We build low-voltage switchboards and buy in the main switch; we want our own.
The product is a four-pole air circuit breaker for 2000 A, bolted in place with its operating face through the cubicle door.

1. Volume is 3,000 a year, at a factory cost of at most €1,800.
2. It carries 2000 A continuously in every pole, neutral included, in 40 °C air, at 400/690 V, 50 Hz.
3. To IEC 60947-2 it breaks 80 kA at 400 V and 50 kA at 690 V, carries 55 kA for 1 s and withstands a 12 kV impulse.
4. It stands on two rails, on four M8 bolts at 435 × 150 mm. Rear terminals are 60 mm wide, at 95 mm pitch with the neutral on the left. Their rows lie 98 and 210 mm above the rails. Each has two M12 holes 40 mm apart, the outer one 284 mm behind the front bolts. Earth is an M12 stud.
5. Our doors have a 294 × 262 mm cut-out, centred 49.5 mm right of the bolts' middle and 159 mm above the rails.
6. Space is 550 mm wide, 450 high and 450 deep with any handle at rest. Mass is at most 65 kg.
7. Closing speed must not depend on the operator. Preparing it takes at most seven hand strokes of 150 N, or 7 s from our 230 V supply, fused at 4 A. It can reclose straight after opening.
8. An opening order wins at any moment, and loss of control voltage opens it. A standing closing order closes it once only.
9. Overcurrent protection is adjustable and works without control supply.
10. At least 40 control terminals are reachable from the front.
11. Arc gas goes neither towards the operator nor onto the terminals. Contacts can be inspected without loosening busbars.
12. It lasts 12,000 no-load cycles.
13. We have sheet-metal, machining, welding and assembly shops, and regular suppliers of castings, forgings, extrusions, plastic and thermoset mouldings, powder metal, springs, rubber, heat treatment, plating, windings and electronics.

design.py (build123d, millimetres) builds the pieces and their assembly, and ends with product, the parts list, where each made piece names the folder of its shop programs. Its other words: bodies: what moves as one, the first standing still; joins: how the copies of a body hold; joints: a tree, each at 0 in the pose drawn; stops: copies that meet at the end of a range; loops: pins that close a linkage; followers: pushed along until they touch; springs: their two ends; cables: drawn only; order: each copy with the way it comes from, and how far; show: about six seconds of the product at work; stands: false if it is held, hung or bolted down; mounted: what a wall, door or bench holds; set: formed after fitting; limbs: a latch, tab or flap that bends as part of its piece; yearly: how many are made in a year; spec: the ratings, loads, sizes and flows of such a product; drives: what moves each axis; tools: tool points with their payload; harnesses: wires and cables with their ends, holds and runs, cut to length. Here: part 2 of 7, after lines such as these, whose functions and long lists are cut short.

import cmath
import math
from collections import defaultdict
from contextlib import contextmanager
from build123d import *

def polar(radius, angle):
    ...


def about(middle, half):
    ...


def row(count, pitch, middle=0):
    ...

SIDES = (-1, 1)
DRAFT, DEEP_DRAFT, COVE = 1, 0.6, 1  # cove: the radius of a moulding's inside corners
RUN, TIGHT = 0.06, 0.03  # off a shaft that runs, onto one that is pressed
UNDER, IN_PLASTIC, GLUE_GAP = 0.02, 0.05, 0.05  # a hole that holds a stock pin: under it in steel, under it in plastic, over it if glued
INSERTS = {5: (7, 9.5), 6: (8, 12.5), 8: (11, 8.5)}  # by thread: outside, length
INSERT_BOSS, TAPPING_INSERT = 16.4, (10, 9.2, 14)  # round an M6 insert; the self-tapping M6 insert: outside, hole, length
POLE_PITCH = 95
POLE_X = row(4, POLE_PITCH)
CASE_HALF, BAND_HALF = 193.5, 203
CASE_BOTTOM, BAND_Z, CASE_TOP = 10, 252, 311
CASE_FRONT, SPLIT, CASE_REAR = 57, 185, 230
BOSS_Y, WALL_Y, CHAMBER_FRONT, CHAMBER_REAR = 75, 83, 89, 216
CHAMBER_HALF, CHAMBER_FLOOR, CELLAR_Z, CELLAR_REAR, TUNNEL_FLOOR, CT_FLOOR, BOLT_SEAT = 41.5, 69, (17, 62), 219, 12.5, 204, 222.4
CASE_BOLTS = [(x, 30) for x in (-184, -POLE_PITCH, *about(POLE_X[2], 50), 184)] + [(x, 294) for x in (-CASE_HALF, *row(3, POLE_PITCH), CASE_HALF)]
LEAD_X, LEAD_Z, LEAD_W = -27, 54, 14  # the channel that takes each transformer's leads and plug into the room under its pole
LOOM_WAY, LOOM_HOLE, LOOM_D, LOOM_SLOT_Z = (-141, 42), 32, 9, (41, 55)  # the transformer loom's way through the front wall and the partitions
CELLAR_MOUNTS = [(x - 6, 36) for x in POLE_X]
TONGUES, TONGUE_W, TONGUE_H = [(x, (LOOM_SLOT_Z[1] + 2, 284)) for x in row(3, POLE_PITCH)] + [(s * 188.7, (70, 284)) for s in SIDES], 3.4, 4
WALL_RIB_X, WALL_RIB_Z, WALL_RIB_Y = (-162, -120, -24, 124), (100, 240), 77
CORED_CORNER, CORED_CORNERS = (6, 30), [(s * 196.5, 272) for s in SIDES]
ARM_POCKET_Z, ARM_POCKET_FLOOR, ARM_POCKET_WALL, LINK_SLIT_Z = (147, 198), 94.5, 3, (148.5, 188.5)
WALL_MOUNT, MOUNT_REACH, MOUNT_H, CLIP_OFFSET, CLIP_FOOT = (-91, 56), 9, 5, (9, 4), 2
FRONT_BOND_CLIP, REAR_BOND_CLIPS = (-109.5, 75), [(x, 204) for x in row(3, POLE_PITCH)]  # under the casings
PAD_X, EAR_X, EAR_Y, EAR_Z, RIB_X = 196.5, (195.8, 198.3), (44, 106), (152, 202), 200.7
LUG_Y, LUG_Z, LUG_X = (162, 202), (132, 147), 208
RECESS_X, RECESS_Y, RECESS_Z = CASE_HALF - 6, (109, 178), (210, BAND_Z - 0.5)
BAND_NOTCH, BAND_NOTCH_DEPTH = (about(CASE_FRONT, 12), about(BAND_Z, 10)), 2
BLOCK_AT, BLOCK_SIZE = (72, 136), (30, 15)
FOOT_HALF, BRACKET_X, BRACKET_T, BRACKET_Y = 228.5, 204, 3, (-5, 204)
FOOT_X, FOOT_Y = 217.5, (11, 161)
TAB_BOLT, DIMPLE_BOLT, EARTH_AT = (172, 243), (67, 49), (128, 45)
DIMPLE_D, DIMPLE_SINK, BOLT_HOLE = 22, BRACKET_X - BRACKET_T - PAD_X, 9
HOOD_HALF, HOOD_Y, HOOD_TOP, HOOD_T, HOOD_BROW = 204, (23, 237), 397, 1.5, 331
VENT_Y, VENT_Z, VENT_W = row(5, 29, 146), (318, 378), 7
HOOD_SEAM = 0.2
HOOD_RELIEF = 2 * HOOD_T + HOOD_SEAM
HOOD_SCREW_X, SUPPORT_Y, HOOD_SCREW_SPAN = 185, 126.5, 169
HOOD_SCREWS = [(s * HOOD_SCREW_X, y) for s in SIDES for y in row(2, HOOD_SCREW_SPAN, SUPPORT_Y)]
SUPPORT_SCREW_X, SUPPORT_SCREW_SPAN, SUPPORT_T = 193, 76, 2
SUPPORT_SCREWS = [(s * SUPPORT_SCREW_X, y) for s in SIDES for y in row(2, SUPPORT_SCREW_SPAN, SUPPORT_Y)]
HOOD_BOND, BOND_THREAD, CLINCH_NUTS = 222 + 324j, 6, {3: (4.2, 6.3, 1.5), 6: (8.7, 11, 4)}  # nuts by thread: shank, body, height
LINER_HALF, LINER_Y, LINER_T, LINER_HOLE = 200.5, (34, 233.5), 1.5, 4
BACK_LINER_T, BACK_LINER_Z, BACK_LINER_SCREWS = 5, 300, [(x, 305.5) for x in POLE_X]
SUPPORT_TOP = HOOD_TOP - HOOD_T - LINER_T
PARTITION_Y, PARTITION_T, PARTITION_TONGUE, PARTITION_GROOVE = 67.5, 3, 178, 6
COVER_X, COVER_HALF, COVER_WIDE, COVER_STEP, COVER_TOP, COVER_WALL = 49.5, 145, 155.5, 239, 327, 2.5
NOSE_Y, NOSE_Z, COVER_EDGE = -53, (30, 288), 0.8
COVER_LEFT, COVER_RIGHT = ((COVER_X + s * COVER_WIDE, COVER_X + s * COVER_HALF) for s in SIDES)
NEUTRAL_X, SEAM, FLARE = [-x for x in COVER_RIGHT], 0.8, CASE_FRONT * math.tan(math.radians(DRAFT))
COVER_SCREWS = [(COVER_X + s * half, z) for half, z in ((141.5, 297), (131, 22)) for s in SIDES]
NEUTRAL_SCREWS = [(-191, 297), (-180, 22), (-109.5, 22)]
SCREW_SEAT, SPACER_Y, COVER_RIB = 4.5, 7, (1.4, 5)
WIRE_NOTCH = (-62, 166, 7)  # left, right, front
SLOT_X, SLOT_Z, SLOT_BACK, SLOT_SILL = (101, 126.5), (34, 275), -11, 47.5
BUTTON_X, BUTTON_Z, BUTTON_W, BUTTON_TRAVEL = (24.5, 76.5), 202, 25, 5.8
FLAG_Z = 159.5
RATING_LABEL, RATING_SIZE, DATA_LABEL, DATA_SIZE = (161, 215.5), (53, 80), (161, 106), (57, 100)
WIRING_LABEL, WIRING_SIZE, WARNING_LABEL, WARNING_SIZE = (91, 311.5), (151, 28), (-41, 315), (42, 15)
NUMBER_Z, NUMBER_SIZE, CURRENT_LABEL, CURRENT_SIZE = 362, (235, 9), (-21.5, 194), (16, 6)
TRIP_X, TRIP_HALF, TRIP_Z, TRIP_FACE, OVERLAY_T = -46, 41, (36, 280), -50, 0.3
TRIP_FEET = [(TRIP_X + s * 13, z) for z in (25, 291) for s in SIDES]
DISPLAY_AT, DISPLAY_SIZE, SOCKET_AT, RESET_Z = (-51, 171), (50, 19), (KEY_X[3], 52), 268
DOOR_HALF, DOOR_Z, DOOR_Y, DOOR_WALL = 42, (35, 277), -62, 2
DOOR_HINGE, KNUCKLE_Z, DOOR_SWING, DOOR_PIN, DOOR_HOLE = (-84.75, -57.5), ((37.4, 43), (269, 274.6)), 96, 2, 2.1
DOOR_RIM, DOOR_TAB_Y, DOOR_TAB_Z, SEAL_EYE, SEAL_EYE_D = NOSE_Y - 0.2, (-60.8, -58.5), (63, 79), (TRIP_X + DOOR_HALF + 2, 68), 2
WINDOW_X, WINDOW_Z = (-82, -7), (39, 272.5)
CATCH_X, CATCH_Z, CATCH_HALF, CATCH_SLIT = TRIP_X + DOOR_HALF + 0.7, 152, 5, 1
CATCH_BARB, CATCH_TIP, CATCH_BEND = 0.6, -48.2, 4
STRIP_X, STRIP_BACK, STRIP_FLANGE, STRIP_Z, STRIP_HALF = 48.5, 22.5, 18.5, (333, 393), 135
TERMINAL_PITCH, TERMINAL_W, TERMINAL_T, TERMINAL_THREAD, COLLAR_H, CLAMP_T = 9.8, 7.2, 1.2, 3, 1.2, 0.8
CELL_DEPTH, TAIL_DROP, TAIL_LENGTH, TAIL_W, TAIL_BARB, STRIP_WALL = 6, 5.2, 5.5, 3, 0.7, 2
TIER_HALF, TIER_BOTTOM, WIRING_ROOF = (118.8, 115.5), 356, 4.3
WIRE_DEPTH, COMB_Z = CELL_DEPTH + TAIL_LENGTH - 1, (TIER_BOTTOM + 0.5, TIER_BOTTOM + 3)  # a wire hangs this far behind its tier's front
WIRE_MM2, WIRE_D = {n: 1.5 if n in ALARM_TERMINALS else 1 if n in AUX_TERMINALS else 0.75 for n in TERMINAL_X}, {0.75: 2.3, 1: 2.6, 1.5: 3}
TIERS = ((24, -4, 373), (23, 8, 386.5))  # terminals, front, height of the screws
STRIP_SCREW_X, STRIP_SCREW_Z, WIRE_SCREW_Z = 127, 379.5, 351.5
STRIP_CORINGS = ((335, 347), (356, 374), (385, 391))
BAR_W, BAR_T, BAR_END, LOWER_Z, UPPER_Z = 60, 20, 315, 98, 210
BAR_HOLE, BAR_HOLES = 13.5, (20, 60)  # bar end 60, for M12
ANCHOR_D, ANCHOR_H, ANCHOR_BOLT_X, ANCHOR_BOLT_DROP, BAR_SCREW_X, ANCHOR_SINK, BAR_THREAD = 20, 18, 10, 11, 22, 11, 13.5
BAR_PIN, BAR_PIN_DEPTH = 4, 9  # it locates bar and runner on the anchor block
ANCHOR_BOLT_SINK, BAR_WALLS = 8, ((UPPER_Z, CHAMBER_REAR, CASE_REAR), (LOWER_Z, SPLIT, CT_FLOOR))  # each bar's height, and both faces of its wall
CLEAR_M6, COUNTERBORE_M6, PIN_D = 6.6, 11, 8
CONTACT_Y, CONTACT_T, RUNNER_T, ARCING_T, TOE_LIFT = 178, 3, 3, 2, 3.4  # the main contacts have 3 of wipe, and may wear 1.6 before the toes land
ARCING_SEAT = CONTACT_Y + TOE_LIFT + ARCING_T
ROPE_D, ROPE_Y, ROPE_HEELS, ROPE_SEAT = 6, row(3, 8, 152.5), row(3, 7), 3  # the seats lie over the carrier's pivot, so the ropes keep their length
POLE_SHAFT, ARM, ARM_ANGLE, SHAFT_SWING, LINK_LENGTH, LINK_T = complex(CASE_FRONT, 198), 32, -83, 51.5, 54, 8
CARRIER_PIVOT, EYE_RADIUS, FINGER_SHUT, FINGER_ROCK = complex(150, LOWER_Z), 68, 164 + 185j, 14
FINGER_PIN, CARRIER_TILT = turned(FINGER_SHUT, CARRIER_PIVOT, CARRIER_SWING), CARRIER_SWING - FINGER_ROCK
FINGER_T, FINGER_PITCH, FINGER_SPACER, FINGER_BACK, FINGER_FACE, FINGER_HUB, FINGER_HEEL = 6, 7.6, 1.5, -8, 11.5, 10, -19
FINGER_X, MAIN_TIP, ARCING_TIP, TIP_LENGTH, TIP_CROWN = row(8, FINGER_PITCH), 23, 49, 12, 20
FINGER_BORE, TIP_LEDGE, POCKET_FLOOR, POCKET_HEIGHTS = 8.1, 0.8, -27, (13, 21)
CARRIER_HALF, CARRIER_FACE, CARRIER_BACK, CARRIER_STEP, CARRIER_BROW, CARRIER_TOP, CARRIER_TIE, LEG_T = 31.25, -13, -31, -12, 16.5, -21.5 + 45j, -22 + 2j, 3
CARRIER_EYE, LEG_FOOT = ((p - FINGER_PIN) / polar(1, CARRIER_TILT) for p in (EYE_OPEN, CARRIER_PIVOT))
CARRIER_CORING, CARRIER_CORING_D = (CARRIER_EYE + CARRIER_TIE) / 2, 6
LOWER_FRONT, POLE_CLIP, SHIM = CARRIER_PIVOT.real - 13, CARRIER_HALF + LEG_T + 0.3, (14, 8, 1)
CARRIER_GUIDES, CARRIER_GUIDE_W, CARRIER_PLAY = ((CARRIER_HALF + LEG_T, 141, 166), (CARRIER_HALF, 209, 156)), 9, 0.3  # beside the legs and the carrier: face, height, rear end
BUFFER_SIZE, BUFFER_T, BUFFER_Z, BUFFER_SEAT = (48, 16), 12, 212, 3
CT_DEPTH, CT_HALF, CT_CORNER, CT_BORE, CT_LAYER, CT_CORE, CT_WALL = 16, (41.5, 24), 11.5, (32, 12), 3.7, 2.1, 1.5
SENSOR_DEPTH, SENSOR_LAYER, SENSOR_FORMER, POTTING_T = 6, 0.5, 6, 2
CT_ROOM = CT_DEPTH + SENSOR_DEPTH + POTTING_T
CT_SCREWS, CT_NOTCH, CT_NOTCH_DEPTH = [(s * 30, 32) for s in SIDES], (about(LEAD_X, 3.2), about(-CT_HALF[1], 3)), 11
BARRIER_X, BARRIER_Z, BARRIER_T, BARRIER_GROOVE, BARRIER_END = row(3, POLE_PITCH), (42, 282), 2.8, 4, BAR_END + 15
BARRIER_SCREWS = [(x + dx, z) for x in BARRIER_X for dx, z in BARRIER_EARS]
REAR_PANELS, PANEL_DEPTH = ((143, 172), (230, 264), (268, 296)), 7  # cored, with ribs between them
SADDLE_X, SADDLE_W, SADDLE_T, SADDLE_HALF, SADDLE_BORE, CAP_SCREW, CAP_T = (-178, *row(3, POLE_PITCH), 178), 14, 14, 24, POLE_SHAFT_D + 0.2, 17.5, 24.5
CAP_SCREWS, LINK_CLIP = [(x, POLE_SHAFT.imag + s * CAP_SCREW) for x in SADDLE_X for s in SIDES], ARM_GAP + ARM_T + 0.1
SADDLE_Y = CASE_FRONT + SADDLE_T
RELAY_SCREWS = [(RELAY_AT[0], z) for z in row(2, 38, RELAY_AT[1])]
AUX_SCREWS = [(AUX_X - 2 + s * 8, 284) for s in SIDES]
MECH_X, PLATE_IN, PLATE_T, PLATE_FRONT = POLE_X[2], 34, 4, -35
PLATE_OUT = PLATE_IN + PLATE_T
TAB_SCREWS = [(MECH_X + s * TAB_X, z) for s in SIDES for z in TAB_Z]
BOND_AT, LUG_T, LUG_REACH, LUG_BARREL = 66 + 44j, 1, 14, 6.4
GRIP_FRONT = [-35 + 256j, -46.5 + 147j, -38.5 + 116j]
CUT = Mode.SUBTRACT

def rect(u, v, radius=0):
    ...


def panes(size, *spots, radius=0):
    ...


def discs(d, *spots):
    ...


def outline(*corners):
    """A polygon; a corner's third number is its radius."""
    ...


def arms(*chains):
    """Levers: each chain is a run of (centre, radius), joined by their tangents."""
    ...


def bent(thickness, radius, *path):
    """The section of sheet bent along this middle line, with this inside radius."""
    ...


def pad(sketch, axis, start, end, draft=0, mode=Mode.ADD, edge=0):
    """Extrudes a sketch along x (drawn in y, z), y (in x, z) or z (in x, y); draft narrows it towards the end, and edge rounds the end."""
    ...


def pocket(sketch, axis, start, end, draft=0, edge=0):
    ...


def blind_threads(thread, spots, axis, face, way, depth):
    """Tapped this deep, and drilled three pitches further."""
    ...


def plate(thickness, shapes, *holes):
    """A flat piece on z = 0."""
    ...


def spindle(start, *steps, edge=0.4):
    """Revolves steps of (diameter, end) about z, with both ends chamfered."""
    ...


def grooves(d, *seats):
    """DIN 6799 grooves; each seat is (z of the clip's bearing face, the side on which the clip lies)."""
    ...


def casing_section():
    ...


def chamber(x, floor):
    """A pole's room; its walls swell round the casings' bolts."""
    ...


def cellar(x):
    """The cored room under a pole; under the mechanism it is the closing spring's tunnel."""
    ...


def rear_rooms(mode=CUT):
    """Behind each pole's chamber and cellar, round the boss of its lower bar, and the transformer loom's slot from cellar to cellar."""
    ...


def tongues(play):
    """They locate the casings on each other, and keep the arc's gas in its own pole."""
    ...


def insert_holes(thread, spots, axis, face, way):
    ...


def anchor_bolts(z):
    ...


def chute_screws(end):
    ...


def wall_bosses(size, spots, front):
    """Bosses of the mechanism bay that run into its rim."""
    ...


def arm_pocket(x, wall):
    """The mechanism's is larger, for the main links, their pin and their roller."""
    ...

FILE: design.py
def make_front_casing():
    """Drawn along y; slides form the sides, top and bottom."""
    with BuildPart() as casing:
        pad(casing_section(), "y", CASE_FRONT, SPLIT)
        # Mechanism bay with its ribs, bosses and the pads of the pole shaft's bearings
        pocket(rect(about(0, 187), (CELLAR_Z[0], 298), 3), "y", CASE_FRONT, WALL_Y, DRAFT)
        ribs = panes((4, 290), *((x, 158) for x in WALL_RIB_X))
        for z in WALL_RIB_Z:
            ribs += rect((-190, WALL_RIB_X[2]), about(z, 2)) + rect((WALL_RIB_X[3], 190), about(z, 2))
        pad(ribs, "y", WALL_Y, WALL_RIB_Y, DRAFT)
        wall_bosses((17, 16), COVER_SCREWS + NEUTRAL_SCREWS, CASE_FRONT)
        wall_bosses((13, 22), TRIP_FEET, BOSS_Y)
        wall_bosses((10 + MOUNT_REACH, 10), [(WALL_MOUNT[0] + MOUNT_REACH / 2, WALL_MOUNT[1])], BOSS_Y)
        pad(discs(13, *AUX_SCREWS) + discs(10, *RELAY_SCREWS), "y", WALL_Y, BOSS_Y, DRAFT)
        pocket(discs(2.9, WALL_MOUNT, *RELAY_SCREWS), "y", BOSS_Y, BOSS_Y + 10)
        pad(panes((SADDLE_W + 6, 2 * SADDLE_HALF + 6), *((x, POLE_SHAFT.imag) for x in SADDLE_X), radius=2), "y", WALL_Y, SADDLE_Y, DRAFT)
        pocket(discs(TAPPING_INSERT[1], *CAP_SCREWS), "y", SADDLE_Y, SADDLE_Y + TAPPING_INSERT[2] + 0.5)
        for face, floor in ((CASE_FRONT, 118), (SPLIT, 124)):
            pocket(panes(CORED_CORNER, *CORED_CORNERS), "y", face, floor, DEEP_DRAFT)
        # Pole chambers with the buffers' seats, the hole that passes the transformer loom's plugs, and the hood partition's groove
        for x in POLE_X:
            driven = x == MECH_X
            pocket(chamber(x, CHAMBER_FLOOR), "y", SPLIT, CHAMBER_FRONT, DEEP_DRAFT)
            pocket(cellar(x), "y", SPLIT, CHAMBER_FRONT, DEEP_DRAFT)
            pad(panes((2 * CHAMBER_HALF, BUFFER_SIZE[1] + 9), (x, BUFFER_Z)), "y", CHAMBER_FRONT, CHAMBER_FRONT + BUFFER_SEAT, DRAFT)
            # Ribs guide the carrier and its legs, and take the 2 kN with which the phases push each other aside in a fault
            for half, z, end in CARRIER_GUIDES:
                for s in SIDES:
                    pad(rect((x + s * (half + CARRIER_PLAY), x + s * (CHAMBER_HALF + 3)), about(z, CARRIER_GUIDE_W / 2)), "y", CHAMBER_FRONT, end, DEEP_DRAFT, edge=1.5)
            # The pole arms swing in a blind pocket; only the link passes into the chamber, through a slit
            pad(arm_pocket(x, ARM_POCKET_WALL), "y", CHAMBER_FRONT, ARM_POCKET_FLOOR + ARM_POCKET_WALL, DRAFT)
            pocket(arm_pocket(x, 0), "y", SADDLE_Y, ARM_POCKET_FLOOR, DEEP_DRAFT)
            pocket(rect(about(x, LINK_T / 2 + 0.5), LINK_SLIT_Z, COVE / 2), "y", ARM_POCKET_FLOOR + ARM_POCKET_WALL, ARM_POCKET_FLOOR, DRAFT)
            pocket(panes(BUFFER_SIZE, (x, BUFFER_Z), radius=3), "y", CHAMBER_FRONT + BUFFER_SEAT, CHAMBER_FRONT, DRAFT)
            if driven:
                pocket(rect(about(x, CHAMBER_HALF - 0.7), (TUNNEL_FLOOR + 0.7, CELLAR_Z[1] - 0.7), 2), "y", CASE_FRONT, CHAMBER_FRONT, DEEP_DRAFT)
        pocket(discs(LOOM_HOLE + 0.2, LOOM_WAY), "y", WALL_Y, CHAMBER_FRONT, DRAFT)
        pad(discs(INSERT_BOSS, *TAB_SCREWS), "y", CHAMBER_FRONT, WALL_Y + INSERTS[6][1] + 5.5, DEEP_DRAFT)
        pocket(rect(about(0, PARTITION_TONGUE + 4), about(PARTITION_Y, PARTITION_T / 2 + 0.2), 1), "z", CASE_TOP, CASE_TOP - PARTITION_GROOVE, DRAFT)
        # Sides: recess, the notch in the band's corner, an ear that laps the cover, its rib, and the brackets' pads
        ear = [(EAR_X[0], EAR_Y[0]), (EAR_X[1], EAR_Y[0]), (EAR_X[1], EAR_Y[1]), (CASE_HALF, EAR_Y[1] + 0.2), (CASE_HALF, CASE_FRONT), (EAR_X[0] - 0.15, CASE_FRONT)]
        for s in SIDES:
            pocket(rect(RECESS_Y, RECESS_Z), "x", s * CASE_HALF, s * RECESS_X, DRAFT)
            pocket(rect(*BAND_NOTCH, COVE), "x", s * BAND_HALF, s * (BAND_HALF - BAND_NOTCH_DEPTH), DRAFT)
            pad(outline(*((s * x, y) for x, y in ear)), "z", *EAR_Z)
            pad(outline((s * EAR_X[1], EAR_Z[0]), (s * RIB_X, EAR_Z[0] + 0.1), (s * RIB_X, 173), (s * EAR_X[1], 182)), "y", EAR_Y[0], 70)
            pad(discs(19, TAB_BOLT, DIMPLE_BOLT), "x", s * RECESS_X, s * PAD_X, DRAFT)
            pad(rect((s * 183, s * 190), about(DIMPLE_BOLT[1], 9)), "y", WALL_Y, CASE_FRONT, DRAFT)
            pad(rect((s * 180, s * 190), about(BLOCK_AT[1], 7)), "y", WALL_Y, CASE_FRONT, DRAFT)
            insert_holes(8, (TAB_BOLT, DIMPLE_BOLT), "x", s * PAD_X, -s)
            insert_holes(5, [BLOCK_AT], "x", s * CASE_HALF, -s)
        # Grooves for the rear casing's tongues, room for the earth bolts' heads, and a notch and a clip's hole for the mechanism's bond
        pocket(tongues(0.15), "y", SPLIT, SPLIT - TONGUE_H - 0.5, 2)
        for s in SIDES:
            pocket(discs(24, EARTH_AT), "x", s * CASE_HALF, s * (CASE_HALF - 3), DRAFT)
        pocket(rect(about(MECH_X - PLATE_OUT - 7, 10), (0, CELLAR_Z[0] + 1)), "y", CASE_FRONT, BOND_AT.real + 4.5, DRAFT)
        pocket(discs(2.9, FRONT_BOND_CLIP), "z", CASE_BOTTOM, CASE_BOTTOM + 10, DEEP_DRAFT)
        insert_holes(5, COVER_SCREWS + NEUTRAL_SCREWS, "y", CASE_FRONT, 1)
        insert_holes(5, TRIP_FEET + AUX_SCREWS, "y", BOSS_Y, 1)
        insert_holes(5, chute_screws(-1) + SUPPORT_SCREWS, "z", CASE_TOP, -1)
        insert_holes(6, TAB_SCREWS, "y", WALL_Y, 1)
        insert_holes(6, CASE_BOLTS, "y", SPLIT, -1)
    return casing.part


def make_rear_casing():
    """Drawn along y; slides form the sides, top and bottom."""
    with BuildPart() as casing:
        pad(casing_section(), "y", SPLIT, CASE_REAR)
        pad(tongues(0), "y", SPLIT, SPLIT - TONGUE_H, 2)
        rear_rooms()
        # Transformer pockets, the bars' slots and the counterbores of their bolts
        for x in POLE_X:
            pocket(rect(about(x, 43.5), (68, 124), 3), "y", CASE_REAR, CT_FLOOR, DEEP_DRAFT)
            pocket(rect(about(x + LEAD_X, LEAD_W / 2), (LEAD_Z - 5, 72), 2), "y", CASE_REAR, CELLAR_REAR, DRAFT)
        for z, inside, face in BAR_WALLS:
            pocket(panes((BAR_W + 0.8, BAR_T + 0.8), *((x, z) for x in POLE_X)), "y", face, inside, DEEP_DRAFT)
            pocket(discs(WASHERS[8][0] + 1, *anchor_bolts(z)), "y", face, face - ANCHOR_BOLT_SINK, DRAFT)
            pocket(discs(BOLT_HOLE, *anchor_bolts(z)), "y", face - ANCHOR_BOLT_SINK, inside, DEEP_DRAFT)
        pocket(discs(7.2, *CASE_BOLTS), "y", BOLT_SEAT, SPLIT, DEEP_DRAFT)
        pocket(discs(13, *CASE_BOLTS), "y", CASE_REAR, BOLT_SEAT, DRAFT)
        # Cored corners, crossings and panels, and the phase barriers' grooves
        pocket(panes(CORED_CORNER, *CORED_CORNERS), "y", SPLIT, CHAMBER_REAR - 6, DEEP_DRAFT)
        pocket(discs(5, *((x, 128) for x in row(3, POLE_PITCH))), "y", CASE_REAR, SPLIT + 6, DEEP_DRAFT)
        panels = [rect((x + s * 2, x + s * 33), heights, 4) for x in POLE_X for s in SIDES for heights in REAR_PANELS]
        pocket(Sketch() + panels, "y", CASE_REAR, CASE_REAR - PANEL_DEPTH, 2 * DRAFT, 2 * COVE)
        pocket(Sketch() + [rect(about(x, BARRIER_T / 2 + 0.2), BARRIER_Z) for x in BARRIER_X], "y", CASE_REAR, CASE_REAR - BARRIER_GROOVE, DRAFT)
        # Lugs that locate the brackets, and the notch in each rear corner
        for s in SIDES:
            pad(rect((SPLIT, LUG_Y[1]), LUG_Z), "x", s * CASE_HALF, s * PAD_X)
            pad(rect(LUG_Y, LUG_Z), "x", s * PAD_X, s * LUG_X, DRAFT)
            pocket(outline((s * PAD_X, SPLIT), (s * PAD_X, LUG_Y[0]), (s * (PAD_X + 0.4), LUG_Y[0])), "z", *LUG_Z)
            pocket(rect((214, CASE_REAR + 5), (263, 278)), "x", s * BAND_HALF, s * (BAND_HALF - 4), DRAFT)
        pocket(discs(2.9, *BARRIER_SCREWS, *((x + dx, LOWER_Z + dz) for x in POLE_X for dx, dz in CT_SCREWS)), "y", CASE_REAR, CASE_REAR - 12, DEEP_DRAFT)
        pocket(discs(2.9, *BACK_LINER_SCREWS), "y", CASE_REAR, CASE_REAR - 9.5, DEEP_DRAFT)
        # Holes for the tie mounts of the transformer loom and the clips of the earth bond
        pocket(discs(2.9, *CELLAR_MOUNTS), "y", CELLAR_REAR, CELLAR_REAR + 8.5, DEEP_DRAFT)
        pocket(discs(2.9, *REAR_BOND_CLIPS), "z", CASE_BOTTOM, CASE_BOTTOM + 10, DEEP_DRAFT)
        insert_holes(5, chute_screws(1), "z", CASE_TOP, -1)
    return casing.part


def make_guide_block():
    height = LUG_X - CASE_HALF
    with BuildPart() as block:
        pad(rect(about(0, BLOCK_SIZE[0] / 2), about(0, BLOCK_SIZE[1] / 2), 3), "z", 0, height, DRAFT)
        pocket(discs(10), "z", height, 3, DRAFT, COVE / 2)
        pocket(discs(5.5), "z", 0, 3)
        for s in SIDES:
            pocket(rect(about(s * 9.75, 2.75), (-5, 5), 1.5), "z", 0, height - 2.5, DRAFT, COVE)
    return block.part


# ---- Brackets and hood ----

def make_right_bracket():
    web, tab = BRACKET_X - BRACKET_T / 2, PAD_X + BRACKET_T / 2
    front, rear = BRACKET_Y
    with BuildPart() as bracket:
        pad(bent(BRACKET_T, BRACKET_T, (FOOT_HALF, BRACKET_T / 2), (web, BRACKET_T / 2), (web, 213), (tab, 229), (tab, 251)), "y", front, rear)
        profile = outline((front, -1), (rear, -1), (rear, 251, 6), (158, 251, 8), (158, 211, 3), (106, 209, 3), (38, 139, 3), (front, 139, 3))
        pad(profile, "x", CASE_HALF, FOOT_HALF, mode=Mode.INTERSECT)
        fillet(bracket.edges().filter_by(Axis.Z).group_by(Axis.X)[-1], 1.5)
        pocket(rect((LUG_Y[0] - 0.5, rear + 1), (LUG_Z[0] - 0.3, LUG_Z[1] + 0.3)), "x", PAD_X, LUG_X)
        pocket(panes((BLOCK_SIZE[0] + 1, BLOCK_SIZE[1] + 3), BLOCK_AT), "x", PAD_X, LUG_X)
        # The lower bolt sits in an emboss
        root = discs(DIMPLE_D + 2 * DIMPLE_SINK, DIMPLE_BOLT)
        pad(root, "x", PAD_X + DIMPLE_SINK, PAD_X, 45)
        pocket(root, "x", BRACKET_X, BRACKET_X - DIMPLE_SINK, 45)
        pocket(discs(BOLT_HOLE, TAB_BOLT, DIMPLE_BOLT), "x", CASE_HALF, LUG_X)
        pocket(discs(12.5, EARTH_AT), "x", CASE_HALF, LUG_X)
        pocket(discs(BOLT_HOLE, *((FOOT_X, y) for y in FOOT_Y)), "z", 0, BRACKET_T)
        pocket(discs(6, (FOOT_X, rear - 8)), "z", 0, BRACKET_T)
    return bracket.part


def make_left_bracket():
    with BuildPart() as bracket:
        mirror(make_right_bracket(), Plane.YZ)
    return bracket.part


def make_hood():
    front, rear = HOOD_Y
    roof, skirt, bend = HOOD_TOP - HOOD_T / 2, CASE_TOP + 0.5, 2 * HOOD_T
    wall = HOOD_HALF - HOOD_T / 2
    with BuildPart() as hood:
        pad(bent(HOOD_T, HOOD_T, (-wall, HOOD_BROW), (-wall, roof), (wall, roof), (wall, HOOD_BROW)), "y", front + HOOD_RELIEF, rear - HOOD_RELIEF)
        ends = bent(HOOD_T, HOOD_T, (front + HOOD_T / 2, HOOD_BROW), (front + HOOD_T / 2, roof), (rear - HOOD_T / 2, roof), (rear - HOOD_T / 2, skirt))
        pad(ends, "x", *about(0, HOOD_HALF - HOOD_RELIEF))
        # The corners close to a seam and aren't welded over
        pad(rect(about(0, HOOD_HALF), (HOOD_BROW, HOOD_TOP - bend)), "y", front, front + HOOD_T)
        pad(rect(about(0, HOOD_HALF), (skirt, HOOD_TOP - bend)), "y", rear - HOOD_T, rear)
        near, far = front + HOOD_T + HOOD_SEAM, rear - HOOD_T - HOOD_SEAM
        for s in SIDES:
            cheek = outline((near, HOOD_BROW), (62, HOOD_BROW, 1), (62, skirt), (far, skirt), (far, HOOD_TOP - bend), (near, HOOD_TOP - bend))
            pad(cheek, "x", s * HOOD_HALF, s * (HOOD_HALF - HOOD_T))
        for y in VENT_Y:
            pocket(rect(about(y, VENT_W / 2), VENT_Z, 3), "x", -HOOD_HALF, HOOD_HALF)
        pocket(discs(3.4, *HOOD_SCREWS), "z", HOOD_TOP, HOOD_TOP - HOOD_T)
        pocket(discs(CLINCH_NUTS[6][0], *((STRIP_X + s * STRIP_SCREW_X, STRIP_SCREW_Z) for s in SIDES)), "y", front, front + HOOD_T)
        pocket(discs(CLINCH_NUTS[BOND_THREAD][0], HOOD_BOND), "x", HOOD_HALF, HOOD_HALF - HOOD_T)  # for its earth screw
    return hood.part


def make_hood_support():
    """A channel on each side of the casing, open behind the vents."""
    low, high, web, end = CASE_TOP + SUPPORT_T / 2, SUPPORT_TOP - SUPPORT_T / 2, 201, HOOD_SCREW_SPAN / 2 + 5
    with BuildPart() as support:
        pad(bent(SUPPORT_T, SUPPORT_T, (SUPPORT_SCREW_X - 5, low), (web, low), (web, high), (178, high)), "y", -end, end)
        pad(outline((-55, CASE_TOP), (55, CASE_TOP), (55, 318), (end, 384), (end, HOOD_TOP), (-end, HOOD_TOP), (-end, 384), (-55, 318)), "x", 170, HOOD_HALF, mode=Mode.INTERSECT)
        pocket(outline((-46, 323, 4), (46, 323, 4), (80, 382, 4), (-80, 382, 4)), "x", PAD_X, HOOD_HALF)
        feet = [(SUPPORT_SCREW_X, y) for y in row(2, SUPPORT_SCREW_SPAN)]
        pocket(discs(5.5, *feet), "z", CASE_TOP, CASE_TOP + SUPPORT_T)
        pocket(discs(6, *feet), "z", high - SUPPORT_T, HOOD_TOP)
        pocket(discs(CLINCH_NUTS[3][0], *((HOOD_SCREW_X, y) for y in row(2, HOOD_SCREW_SPAN))), "z", high - SUPPORT_T, HOOD_TOP)
    return support.part


def make_hood_liner():
    """It keeps the arc's gas off the steel, and is clamped between the hood and its supports."""
    return plate(LINER_T, [rect(about(0, LINER_HALF), LINER_Y)], discs(LINER_HOLE, *HOOD_SCREWS))


def make_back_liner():
    """It lines the hood's rear wall and shuts the gap between hood and casing, so that no gas blows down onto the terminals."""
    return plate(BACK_LINER_T, [rect(about(0, HOOD_HALF - HOOD_T - 0.3), (BACK_LINER_Z, SUPPORT_TOP - 0.2), 1)], discs(LINER_HOLE, *BACK_LINER_SCREWS))


def make_hood_partition():
    """It stands in the casing's top, in front of the chutes, and keeps their gas out of the mechanism bay. Its ends clear the hood's supports."""
    wall, web, flange = HOOD_HALF - HOOD_T - 0.3, 199.7, SUPPORT_TOP - SUPPORT_T - 0.3
    right = [(PARTITION_TONGUE, CASE_TOP - PARTITION_GROOVE, 1), (PARTITION_TONGUE, CASE_TOP + 0.2, 2.5), (wall, CASE_TOP + 0.2, 1), (wall, 318, 1), (web, 321, 2.5), (web, 349, 2.5),
             (wall, 352, 1), (wall, 378, 1), (web, 381, 2.5), (web, flange, 2.5), (177, flange, 2.5), (174, SUPPORT_TOP - 0.2, 1)]
    return plate(PARTITION_T, [outline(*right, *((-x, z, r) for x, z, r in right[::-1]))])


# ---- Covers ----

def cover_face(left, right, inset, radius=0):
    """The stepped face of a cover; left and right are (x above the step, x below it)."""
    top, bottom, step = COVER_TOP - inset, CASE_BOTTOM + inset, COVER_STEP + inset
    corners = [(left[1] + inset, bottom), (right[1] - inset, bottom), (right[1] - inset, step), (right[0] - inset, step),
               (right[0] - inset, top), (left[0] + inset, top), (left[0] + inset, step), (left[1] + inset, step)]
    return outline(*((*corner, radius) if radius else corner for corner in corners))


def cover_room(left):
    pocket(cover_face(left, COVER_RIGHT, COVER_WALL - FLARE, COVER_WALL), "y", CASE_FRONT, COVER_WALL, DRAFT, COVE)


def screw_cups(spots):
    pad(discs(16, *spots), "y", COVER_WALL, SPACER_Y, DRAFT)
    pocket(discs(12.5, *spots), "y", 0, SCREW_SEAT, DRAFT)
    pocket(discs(5.5, *spots), "y", 0, SPACER_Y)


def wire_notch(mode=CUT):
    """The wires of the terminal strip pass through the cover's top."""
    left, right, front = WIRE_NOTCH
    pad(outline((left, front), (right, front), (right + 1, CASE_FRONT), (left - 1, CASE_FRONT)), "z", COVER_TOP - COVER_WALL - 1, COVER_TOP + 2, mode=mode)


def shaft_notch(mode=CUT):
    """The pole shaft passes on to the neutral."""
    low, high = about(POLE_SHAFT.imag, 28)
    pad(outline((CASE_FRONT, low - 0.5), (CASE_FRONT - CAP_T - 10, low, 3), (CASE_FRONT - CAP_T - 10, high, 3), (CASE_FRONT, high + 0.5)), "x", *about(COVER_LEFT[1], 2 * COVER_WALL), mode=mode)


def cover_ribs(face, across, heights, upright=None):
    """. upright: x and the z range of a rib that crosses the level ones."""
    width, height = COVER_RIB
    ribs = sum((rect(across, about(z, width / 2)) for z in heights), rect(about(upright[0], width / 2), upright[1]) if upright else Sketch())
    pad(ribs, "y", face, face + height, DEEP_DRAFT)


def make_front_cover():
    inside = NOSE_Y + COVER_WALL
    with BuildPart() as cover:
        pad(cover_face(COVER_LEFT, COVER_RIGHT, -FLARE), "y", CASE_FRONT, 0, DRAFT)
        pad(rect(about(COVER_X, COVER_HALF - 0.2), NOSE_Z, 2), "y", 0, NOSE_Y, DRAFT)
        fillet(cover.edges().group_by(Axis.Y)[0], COVER_EDGE)
        cover_room(COVER_LEFT)
        pocket(rect(about(COVER_X, COVER_HALF - 0.2 - COVER_WALL), (NOSE_Z[0] + COVER_WALL, NOSE_Z[1] - COVER_WALL), COVER_WALL), "y", COVER_WALL + COVE, inside, DRAFT, COVE)
        # The handle's slot, open behind the grip
        pad(rect((SLOT_X[0] - COVER_WALL, SLOT_X[1] + COVER_WALL), (NOSE_Z[0] + 1.5, SLOT_Z[1] + COVER_WALL)), "y", inside, SLOT_BACK + COVER_WALL, DEEP_DRAFT)
        pocket(rect(SLOT_X, SLOT_Z), "y", NOSE_Y, SLOT_BACK, DEEP_DRAFT)
        pocket(rect(SLOT_X, (SLOT_SILL, GRIP_FRONT[0].imag + 1.5)), "y", NOSE_Y, SLOT_BACK + COVER_WALL, DEEP_DRAFT)
        cover_ribs(inside, (0, SLOT_X[0] - 1), (60, 95, 240, 262), (0, (NOSE_Z[0] + 2, NOSE_Z[1] - 2)))
        cover_ribs(inside, (SLOT_X[1] + 1, COVER_RIGHT[1] - 2), row(5, 45, sum(NOSE_Z) / 2))
        # Windows with bevelled rims
        for z, height in ((BUTTON_Z, BUTTON_W + 1), (FLAG_Z, 12)):
            spots = [(x, z) for x in BUTTON_X]
            pocket(panes((BUTTON_W + 1, height), *spots), "y", NOSE_Y, inside)
            pocket(panes((BUTTON_W + 3.4, height + 2.4), *spots), "y", NOSE_Y, NOSE_Y + 1.2, 45)
        # The trip unit's window, with a notch whose edge leads the door's catch in
        pocket(rect(WINDOW_X, WINDOW_Z), "y", NOSE_Y, inside)
        pocket(outline((WINDOW_X[1], NOSE_Y), (CATCH_X + CATCH_BARB, NOSE_Y), (CATCH_X + 0.05, inside), (WINDOW_X[1], inside)), "z", *about(CATCH_Z, CATCH_HALF + 0.5))
        wire_notch()
        shaft_notch()
        # The door's knuckles
        for low, high in KNUCKLE_Z:
            with BuildPart(mode=Mode.PRIVATE) as knuckle:
                pad(arms([(complex(*DOOR_HINGE), 2.1), (complex(DOOR_HINGE[0], NOSE_Y), 2.3)]), "z", low, high)
                pad(rect(about(DOOR_HINGE[0], 4), (low, high)), "y", NOSE_Y, DOOR_Y, DEEP_DRAFT, Mode.INTERSECT)
            add(knuckle.part)
            pocket(discs(DOOR_PIN - IN_PLASTIC, DOOR_HINGE), "z", low, high)
        screw_cups(COVER_SCREWS)
    return cover.part


def make_neutral_cover():
    """Open on the right, where it meets the front cover."""
    with BuildPart() as cover:
        pad(cover_face(NEUTRAL_X, COVER_RIGHT, -FLARE), "y", CASE_FRONT, 0, DRAFT, edge=COVER_EDGE)
        cover_room(NEUTRAL_X)
        cover_ribs(COVER_WALL, (NEUTRAL_X[1] + 1, COVER_LEFT[1]), (60, 115, 170, 225), (-150, (CASE_BOTTOM + 1, COVER_TOP - 1)))
        pocket(cover_face(COVER_LEFT, COVER_RIGHT, -SEAM - FLARE), "y", CASE_FRONT, 0, DRAFT)
        screw_cups(NEUTRAL_SCREWS)
    return cover.part


def door_reliefs(mode=CUT):
    """The hinge side is relieved to swing, and open at the knuckles."""
    left, (hinge_x, hinge_y) = TRIP_X - DOOR_HALF, DOOR_HINGE
    pad(outline((hinge_x + 0.5, DOOR_RIM), (left - 0.5, DOOR_RIM), (left - 0.5, hinge_y + 2.6)), "z", *DOOR_Z, mode=mode)
    for low, high in KNUCKLE_Z:
        pad(rect((left - 1, left + 3), (low - 0.4, high + 0.4)), "y", DOOR_RIM, DOOR_Y + DOOR_WALL, DRAFT, mode)

def catch_slits(mode=CUT):
    pad(rect((WINDOW_X[1] - 1, CATCH_X + 2), about(CATCH_Z, CATCH_HALF + CATCH_SLIT)), "y", DOOR_RIM, DOOR_Y + DOOR_WALL, DRAFT, mode)


def door_catch():
    """A springy arm in the door's free edge. Its barb snaps behind the cover; a pull of 15 N on the finger tab frees it."""
    root, seat, crest = DOOR_Y + 0.5, NOSE_Y + COVER_WALL, CATCH_X + CATCH_BARB
    with BuildPart(mode=Mode.PRIVATE) as arm:
        pad(outline((CATCH_X - 1.8, root), (CATCH_X - 0.2, root, 0.5), (CATCH_X, seat), (crest, seat + CATCH_BARB), (crest, seat + CATCH_BARB + 0.3),
                    (CATCH_X - 0.2, CATCH_TIP), (CATCH_X - 1.1, CATCH_TIP)), "z", *about(CATCH_Z, CATCH_HALF))
        pad(rect(about(CATCH_X, 3), about(CATCH_Z, CATCH_HALF)), "y", root, CATCH_TIP, DRAFT, Mode.INTERSECT)
    return arm.part


def make_door():
    rim = DOOR_RIM
    left, right = about(TRIP_X, DOOR_HALF)
    with BuildPart() as door:
        pad(rect((left, right), DOOR_Z, 2), "y", rim, DOOR_Y, DRAFT)
        fillet(door.edges().group_by(Axis.Y)[0], 1)
        pocket(rect(about(TRIP_X, DOOR_HALF - DOOR_WALL), (DOOR_Z[0] + DOOR_WALL, DOOR_Z[1] - DOOR_WALL)), "y", rim, DOOR_Y + DOOR_WALL, DRAFT, COVE)
        # Finger tab with an eye for a seal, and the hole over the reset button
        pad(rect(DOOR_TAB_Y, DOOR_TAB_Z), "x", right - 1.5, right + 4.5, DRAFT)
        pocket(discs(SEAL_EYE_D, SEAL_EYE), "y", DOOR_Y, rim)
        pocket(discs(7.5, (TRIP_X, RESET_Z)), "y", DOOR_Y, rim)
        catch_slits()
        add(door_catch())
        door_reliefs()
        for end, way in zip(DOOR_Z, (1, -1)):
            pocket(discs(DOOR_HOLE, DOOR_HINGE), "z", end, end + way * 3)
    return door.part


def label(size):
    return plate(0.2, [rect(about(0, size[0] / 2), about(0, size[1] / 2), 0.5)])


def make_rating_label():
    return label(RATING_SIZE)


def make_data_label():
    return label(DATA_SIZE)


def make_wiring_label():
    return label(WIRING_SIZE)


def make_warning_label():
    return label(WARNING_SIZE)


def make_number_label():
    return label(NUMBER_SIZE)


def make_current_label():
    return label(CURRENT_SIZE)


# ---- Terminal strip ----

def wiring_rooms():
    """Behind the tiers, open below. Gives each room's section and its front."""
    (_, low_front, low_z), (_, high_front, high_z) = TIERS
    rooms = ((TIER_HALF[1], high_z + WIRING_ROOF, high_front + CELL_DEPTH), (TIER_HALF[0], low_z + WIRING_ROOF, low_front + CELL_DEPTH), (TIER_HALF[0], low_z - 8, low_front))
    return [(rect(about(0, half - STRIP_WALL), (STRIP_Z[0] - 3, roof), COVE), floor + STRIP_WALL) for half, roof, floor in rooms]


def make_terminal_strip():
    (_, low_front, low_z), (_, high_front, high_z) = TIERS
    bosses = [(s * STRIP_SCREW_X, WIRE_SCREW_Z) for s in SIDES]
    with BuildPart() as strip:
        pad(rect(about(0, STRIP_HALF), STRIP_Z, 4), "y", STRIP_BACK, STRIP_FLANGE, DRAFT)
        for half, heights, front in ((TIER_HALF[1], (low_z, STRIP_Z[1] - 0.1), high_front), (TIER_HALF[0], (TIER_BOTTOM, high_z - 7), low_front)):
            pad(rect(about(0, half), heights), "y", STRIP_FLANGE, front, DEEP_DRAFT)
            fillet(strip.edges().group_by(Axis.Y)[0].sort_by(Axis.Z)[-1], 2.5)
        # The wire cover's posts, each tied to the tier
        pad(discs(7, *bosses), "y", STRIP_FLANGE, low_front, DEEP_DRAFT)
        for x, z in bosses:
            pad(arms([(complex(x, z), 1), (complex(math.copysign(TIER_HALF[0] - 1, x), TIER_BOTTOM + 3), 1)]), "y", STRIP_FLANGE, low_front + 1, DEEP_DRAFT)
        # Behind the wire cover the tier's end walls run on down, and keep a finger from the wires
        for s in SIDES:
            pad(rect((s * (TIER_HALF[0] - 2 * STRIP_WALL), s * TIER_HALF[0]), (STRIP_Z[0] + 0.1, TIER_BOTTOM + 1)), "y", STRIP_FLANGE, low_front, DEEP_DRAFT)
        for section, front in wiring_rooms():
            pocket(section, "y", STRIP_BACK, front, DEEP_DRAFT, COVE / 2)
        # A comb grips each wire under its solder joint
        pad(rect(about(0, TIER_HALF[0] - 1), COMB_Z), "y", low_front + STRIP_WALL, STRIP_BACK - 0.5, DEEP_DRAFT)
        pocket(panes((4.5, 5), *((x, TIER_BOTTOM + 2) for x in row(TIERS[0][0], TERMINAL_PITCH))), "y", STRIP_BACK, low_front + WIRE_DEPTH + 4, DEEP_DRAFT)
        for first, (count, front, z) in enumerate(TIERS, 1):
            floor, cells = front + CELL_DEPTH, row(count, TERMINAL_PITCH)
            for mm2, d in WIRE_D.items():
                grip = front + WIRE_DEPTH - d / 2
                mouth = d - 0.2 + 2 * (STRIP_BACK - grip) * math.tan(math.radians(DEEP_DRAFT))
                slots = [(x, TIER_BOTTOM + 2) for k, x in enumerate(cells) if WIRE_MM2[first + 2 * k] == mm2]
                pocket(panes((mouth, 5), *slots), "y", STRIP_BACK, grip, DEEP_DRAFT, 0.9)
            pocket(panes((TERMINAL_W + 0.6, 14), *((x, z + 0.9) for x in cells), radius=COVE / 2), "y", front, floor, DEEP_DRAFT)
            pocket(discs(TERMINAL_THREAD + TERMINAL_T + 0.1, *((x, z) for x in cells)), "y", floor, floor + STRIP_WALL)
            pocket(panes((3.4, 2.6), *((x, z - 4.7) for x in cells)), "y", floor, floor + STRIP_WALL)
        pocket(discs(6.6, *((s * STRIP_SCREW_X, STRIP_SCREW_Z) for s in SIDES)), "y", STRIP_FLANGE, STRIP_BACK, DRAFT)
        pocket(discs(2.5, *bosses), "y", low_front, low_front + 12, DEEP_DRAFT)
        # Posts and ears are cored from behind
        pocket(discs(3.6, *bosses), "y", STRIP_BACK, low_front + 13.5, DRAFT)
        ears = [rect((s * (TIER_HALF[0] + 0.2), s * (STRIP_HALF - STRIP_WALL)), heights, 2) for s in SIDES for heights in STRIP_CORINGS]
        pocket(Sketch() + ears, "y", STRIP_BACK, STRIP_FLANGE + STRIP_WALL, DRAFT, COVE / 2)
    return strip.part


def make_strip_backing():
    return plate(HOOD_Y[0] - STRIP_BACK, [rect(about(0, STRIP_HALF), STRIP_Z, 4)], discs(7, *((s * STRIP_SCREW_X, STRIP_SCREW_Z) for s in SIDES)))


def make_wire_cover():
    with BuildPart() as cover:
        pad(rect(about(0, 132), (HOOD_BROW, 357), 1.5), "z", 0, COVER_WALL, DRAFT)
        with Locations(*((s * STRIP_SCREW_X, WIRE_SCREW_Z, COVER_WALL) for s in SIDES)):
            CounterSinkHole(1.6, 2.8, counter_sink_angle=90)
    return cover.part


def make_terminal(staked=True):
    """A tapped plate; its solder tail and collar point to -z. Behind the strip's floor a barb is staked out of each edge of the tail."""
    half, floor = TAIL_W / 2, -STRIP_WALL
    with BuildPart() as terminal:
        pad(rect(about(0, TERMINAL_W / 2), (-3.2, 4.5), 0.6), "z", 0, TERMINAL_T)
        pad(bent(TERMINAL_T, TERMINAL_T, (0, TERMINAL_T / 2), (-TAIL_DROP, TERMINAL_T / 2), (-TAIL_DROP, -TAIL_LENGTH)), "x", -half, half)
        pad(discs(TERMINAL_THREAD + TERMINAL_T), "z", 0, -COLLAR_H)
        pocket(discs(TERMINAL_THREAD), "z", -COLLAR_H, TERMINAL_T)
        for s in SIDES if staked else ():
            pad(outline((s * half, floor), (s * (half + TAIL_BARB), floor), (s * half, floor - 1)), "y", *about(-TAIL_DROP, TERMINAL_T / 2))
            pocket(outline((s * half, floor - 1), (s * (half - TAIL_BARB / 2), floor - 1.5), (s * half, floor - 3)), "y", *about(-TAIL_DROP, TERMINAL_T / 2))
    return terminal.part


def make_terminal_clamp():
    """The square washer under a terminal's screw; the cell keeps it from turning."""
    return plate(CLAMP_T, [rect(about(0, TERMINAL_W / 2), about(0, TERMINAL_W / 2), 0.6)], discs(3.2))


# ---- Poles ----

def terminal_bar(front):
    pad(rect(about(0, BAR_W / 2), (front, BAR_END)), "z", *about(0, BAR_T / 2))
    pocket(discs(BAR_HOLE, *((0, BAR_END - d) for d in BAR_HOLES)), "z", -BAR_T, BAR_T)


def anchor_screws(wall):
    return [(s * BAR_SCREW_X, wall - ANCHOR_D / 2) for s in SIDES]


def bar_pin(wall):
    return 0, wall - ANCHOR_D / 2


def make_upper_bar():
    with BuildPart() as bar:
        terminal_bar(CONTACT_Y + CONTACT_T)
        pocket(discs(6, *anchor_screws(CHAMBER_REAR)) + discs(BAR_PIN, bar_pin(CHAMBER_REAR)), "z", -BAR_T, BAR_T)
    return bar.part


def make_lower_bar():
    with BuildPart() as bar:
        terminal_bar(LOWER_FRONT)
        blind_threads(6, anchor_screws(SPLIT), "z", -BAR_T / 2, 1, BAR_THREAD)
        pocket(discs(BAR_PIN, bar_pin(SPLIT)), "z", -BAR_T / 2, BAR_PIN_DEPTH - BAR_T / 2)
        # The fingers' ropes are brazed into three grooves
        pocket(panes((BAR_W, ROPE_D), *((0, y) for y in ROPE_Y)), "z", BAR_T / 2, BAR_T / 2 - ROPE_SEAT)
        pocket(discs(PIN_D, CARRIER_PIVOT.real), "x", -BAR_W, BAR_W)
    return bar.part


def make_anchor_block():
    """Screwed under a bar and drawn against the casing's wall, which is y = 0."""
    screws = anchor_screws(0)
    with BuildPart() as block:
        pad(rect(about(0, BAR_W / 2), (-ANCHOR_D, 0)), "z", -ANCHOR_H, 0)
        pocket(discs(CLEAR_M6, *screws) + discs(BAR_PIN, bar_pin(0)), "z", -ANCHOR_H, 0)
        pocket(discs(COUNTERBORE_M6, *screws), "z", -ANCHOR_H, ANCHOR_SINK - ANCHOR_H)
        pocket(discs(8, *((s * ANCHOR_BOLT_X, -ANCHOR_BOLT_DROP) for s in SIDES)), "y", -ANCHOR_D, 0)
    return block.part


def make_fixed_contact():
    return plate(CONTACT_T, [panes((BAR_W, TIP_LENGTH))])


def make_arc_runner():
    """Its knee carries the arcing contact. The fingers' toes make on it 1.2 ahead of the main contact and break last."""
    knee, foot = ARCING_SEAT + RUNNER_T / 2, RUNNER_T / 2
    with BuildPart() as runner:
        pad(bent(RUNNER_T, RUNNER_T, (CHAMBER_REAR - 1, foot), (knee, foot), (knee, 24), (205, 42), (205, 80)), "x", *about(0, BAR_W / 2))
        for s in SIDES:
            pocket(rect((s * 12, s * BAR_W), (18.5, 90), 2), "y", CONTACT_Y, CHAMBER_REAR)
        pocket(discs(CLEAR_M6, *anchor_screws(CHAMBER_REAR)) + discs(BAR_PIN, bar_pin(CHAMBER_REAR)), "z", 0, RUNNER_T)
    return runner.part


def make_arcing_contact():
    return plate(ARCING_T, [panes((BAR_W, 11))])


def make_finger():
    """Its pin lies close under the main tip, so a fault's loop, pushing on heel and ropes, presses the tip on: 190 N at 176 kA, beside the springs' 95. The tip sits on a ledge."""
    top, seat, ledge = ARCING_TIP + TIP_LENGTH / 2 + 1, MAIN_TIP - TIP_LENGTH / 2, FINGER_FACE + TIP_LEDGE
    shape = outline((-FINGER_HUB, FINGER_HEEL, 1), (FINGER_HUB, FINGER_HEEL, 1), (FINGER_HUB, 7, 6), (ledge, 13, 3), (ledge, seat), (FINGER_FACE, seat), (FINGER_FACE, top, 1), (0, top, 3),
                    (FINGER_BACK, 40, 6), (FINGER_BACK, 8, 3), (-FINGER_HUB, 3, 6))
    return plate(FINGER_T, [shape], discs(FINGER_BORE))


def make_finger_spacer():
    """In a fault the fingers pull together with up to 3 kN, which the spacers bear flat between them. Each stands on the carrier's face and backs the pin."""
    shape = outline((CARRIER_FACE, CARRIER_STEP + 3, 1), (-3, FINGER_HEEL + 2, 2), (9, FINGER_HEEL + 2, 2), (9, 4, 2), (4, CARRIER_BROW, 2), (CARRIER_FACE, CARRIER_BROW, 1))
    return plate(FINGER_SPACER, [shape], discs(FINGER_BORE))


def make_contact_tip():
    """Its lower crown carries the current and its upper one takes the arc; each rolls on its contact as the finger rocks. Its back is fine silver, which the braze wets."""
    crest, length = CONTACT_Y - FINGER_SHUT.real, (MAIN_TIP - TIP_LENGTH / 2, ARCING_TIP + TIP_LENGTH / 2)
    crowns = [rect((FINGER_FACE, crest + 1), length) & Rot(0, 0, 180) * discs(2 * TIP_CROWN, (TIP_CROWN - crest, -height)) for height in (MAIN_TIP, ARCING_TIP)]
    return plate(FINGER_T, [rect((FINGER_FACE, crest - 1), length), *crowns])


def make_carrier():
    """Drawn about the fingers' pin, which lies along z; the mould opens along x. Two steel pins tie it to its legs, and its back lands on the buffer."""
    landing = [(complex(CHAMBER_FRONT + BUFFER_T, z) - FINGER_PIN) / polar(1, CARRIER_TILT) for z in about(BUFFER_Z, -11.5)]
    with BuildPart() as carrier:
        body = outline((-33, -36.5), (-11, -37), (-11, FINGER_HEEL - 1), (-FINGER_HUB, FINGER_HEEL), (-FINGER_HUB, CARRIER_STEP), (CARRIER_FACE, CARRIER_STEP + 1),
                       (CARRIER_FACE, CARRIER_BROW), CARRIER_TOP, *landing, (CARRIER_BACK, -8), (-33, -16))
        pad(body, "z", -CARRIER_HALF, CARRIER_HALF)
        pocket(discs(6.5, *((v, x) for v in POCKET_HEIGHTS for x in FINGER_X)), "x", CARRIER_FACE, POCKET_FLOOR, DEEP_DRAFT)
        pocket(panes((32, LINK_T + 0.9), (CARRIER_EYE.imag, 0)), "x", -33, CARRIER_EYE.real + 9.4, DEEP_DRAFT)
        for s in SIDES:
            pocket(discs(CARRIER_CORING_D, CARRIER_CORING), "z", s * CARRIER_HALF, s * LINK_T, DEEP_DRAFT)
        pocket(discs(PIN_D, CARRIER_EYE, CARRIER_TIE), "z", -CARRIER_HALF, CARRIER_HALF)
    return carrier.part


def make_carrier_leg():
    knee = LEG_FOOT * 0.7
    shape = arms([(LEG_FOOT, 9), (0j, 9.5)], [(0j, 9), (CARRIER_TIE, 9.5)], [(CARRIER_TIE, 9), (CARRIER_EYE, 9)], [(CARRIER_EYE, 9.5), (knee, 8)])
    return plate(LEG_T, [shape, outline(0j, CARRIER_TIE, CARRIER_EYE, knee)], discs(PIN_D, 0j, CARRIER_TIE, CARRIER_EYE, LEG_FOOT))


def clipped_pin(d, seat, end=2):
    """A pin with a clip's groove at each end, their inner faces this far from its middle."""
    with BuildPart() as pin:
        spindle(-seat - end, (d - RUN, seat + end))
        grooves(d, *((s * seat, s) for s in SIDES))
    return pin.part


def make_pole_pin():
    return clipped_pin(PIN_D, POLE_CLIP)


def make_pole_link():
    return plate(LINK_T, [arms([(0j, 9), (LINK_LENGTH + 0j, 9)])], discs(PIN_D, 0, LINK_LENGTH))


def make_buffer():
    """Dead rubber, which takes a pole's 4 J of opening in 2.9 mm and gives a tenth back."""
    with BuildPart() as buffer:
        pad(panes([size - 0.2 for size in BUFFER_SIZE], radius=3), "z", 0, BUFFER_T, 2 * DRAFT, edge=COVE)
    return buffer.part


def ct_outline(offset):
    return rect(*(about(0, half + offset) for half in CT_HALF), CT_CORNER + offset)


def ct_bore(offset):
    return rect(*(about(0, half + offset) for half in CT_BORE), CT_WALL + offset)


def make_ct_core():
    """It only feeds the trip unit, and is thin so that it saturates in a fault."""
    return plate(CT_DEPTH - 2 * CT_LAYER, [ct_outline(-CT_LAYER)], ct_outline(-CT_LAYER - CT_CORE))


def make_ct_winding():
    with BuildPart() as winding:
        pad(ct_outline(0), "z", 0, CT_DEPTH)
        pocket(ct_bore(0), "z", 0, CT_DEPTH)
        fillet(winding.edges().filter_by(Plane.XY), 1.5)
        add(Pos(0, 0, CT_LAYER) * make_ct_core(), mode=CUT)
        pocket(discs(1.6, (LEAD_X - 1.6, CT_LAYER - 0.4)), "y", -CT_HALF[1], CT_LAYER + 1 - CT_HALF[1])  # the inner end's lead comes out here
    return winding.part


def make_sensor_former():
    with BuildPart() as former:
        pad(ct_outline(-SENSOR_LAYER), "z", 0, SENSOR_DEPTH - 2 * SENSOR_LAYER, DEEP_DRAFT)
        pocket(ct_outline(-SENSOR_LAYER - SENSOR_FORMER), "z", 0, SENSOR_DEPTH, DEEP_DRAFT)
    return former.part


def make_sensor_winding():
    """The air-cored measuring coil, which can't saturate: 0.27 V at 2000 A."""
    with BuildPart() as winding:
        pad(ct_outline(0), "z", 0, SENSOR_DEPTH)
        pocket(ct_outline(-2 * SENSOR_LAYER - SENSOR_FORMER), "z", 0, SENSOR_DEPTH)
        add(Pos(0, 0, SENSOR_LAYER) * make_sensor_former(), mode=CUT)
        pocket(discs(1, (LEAD_X - 1.6, SENSOR_DEPTH / 2)), "y", -CT_HALF[1], 1 - CT_HALF[1])  # the inner end's lead comes out here
    return winding.part


def ct_lean(depth):
    """The draft of the case's walls between its floor and this depth under its rim."""
    return (CT_ROOM - depth) * math.tan(math.radians(DEEP_DRAFT)) + GLUE_GAP
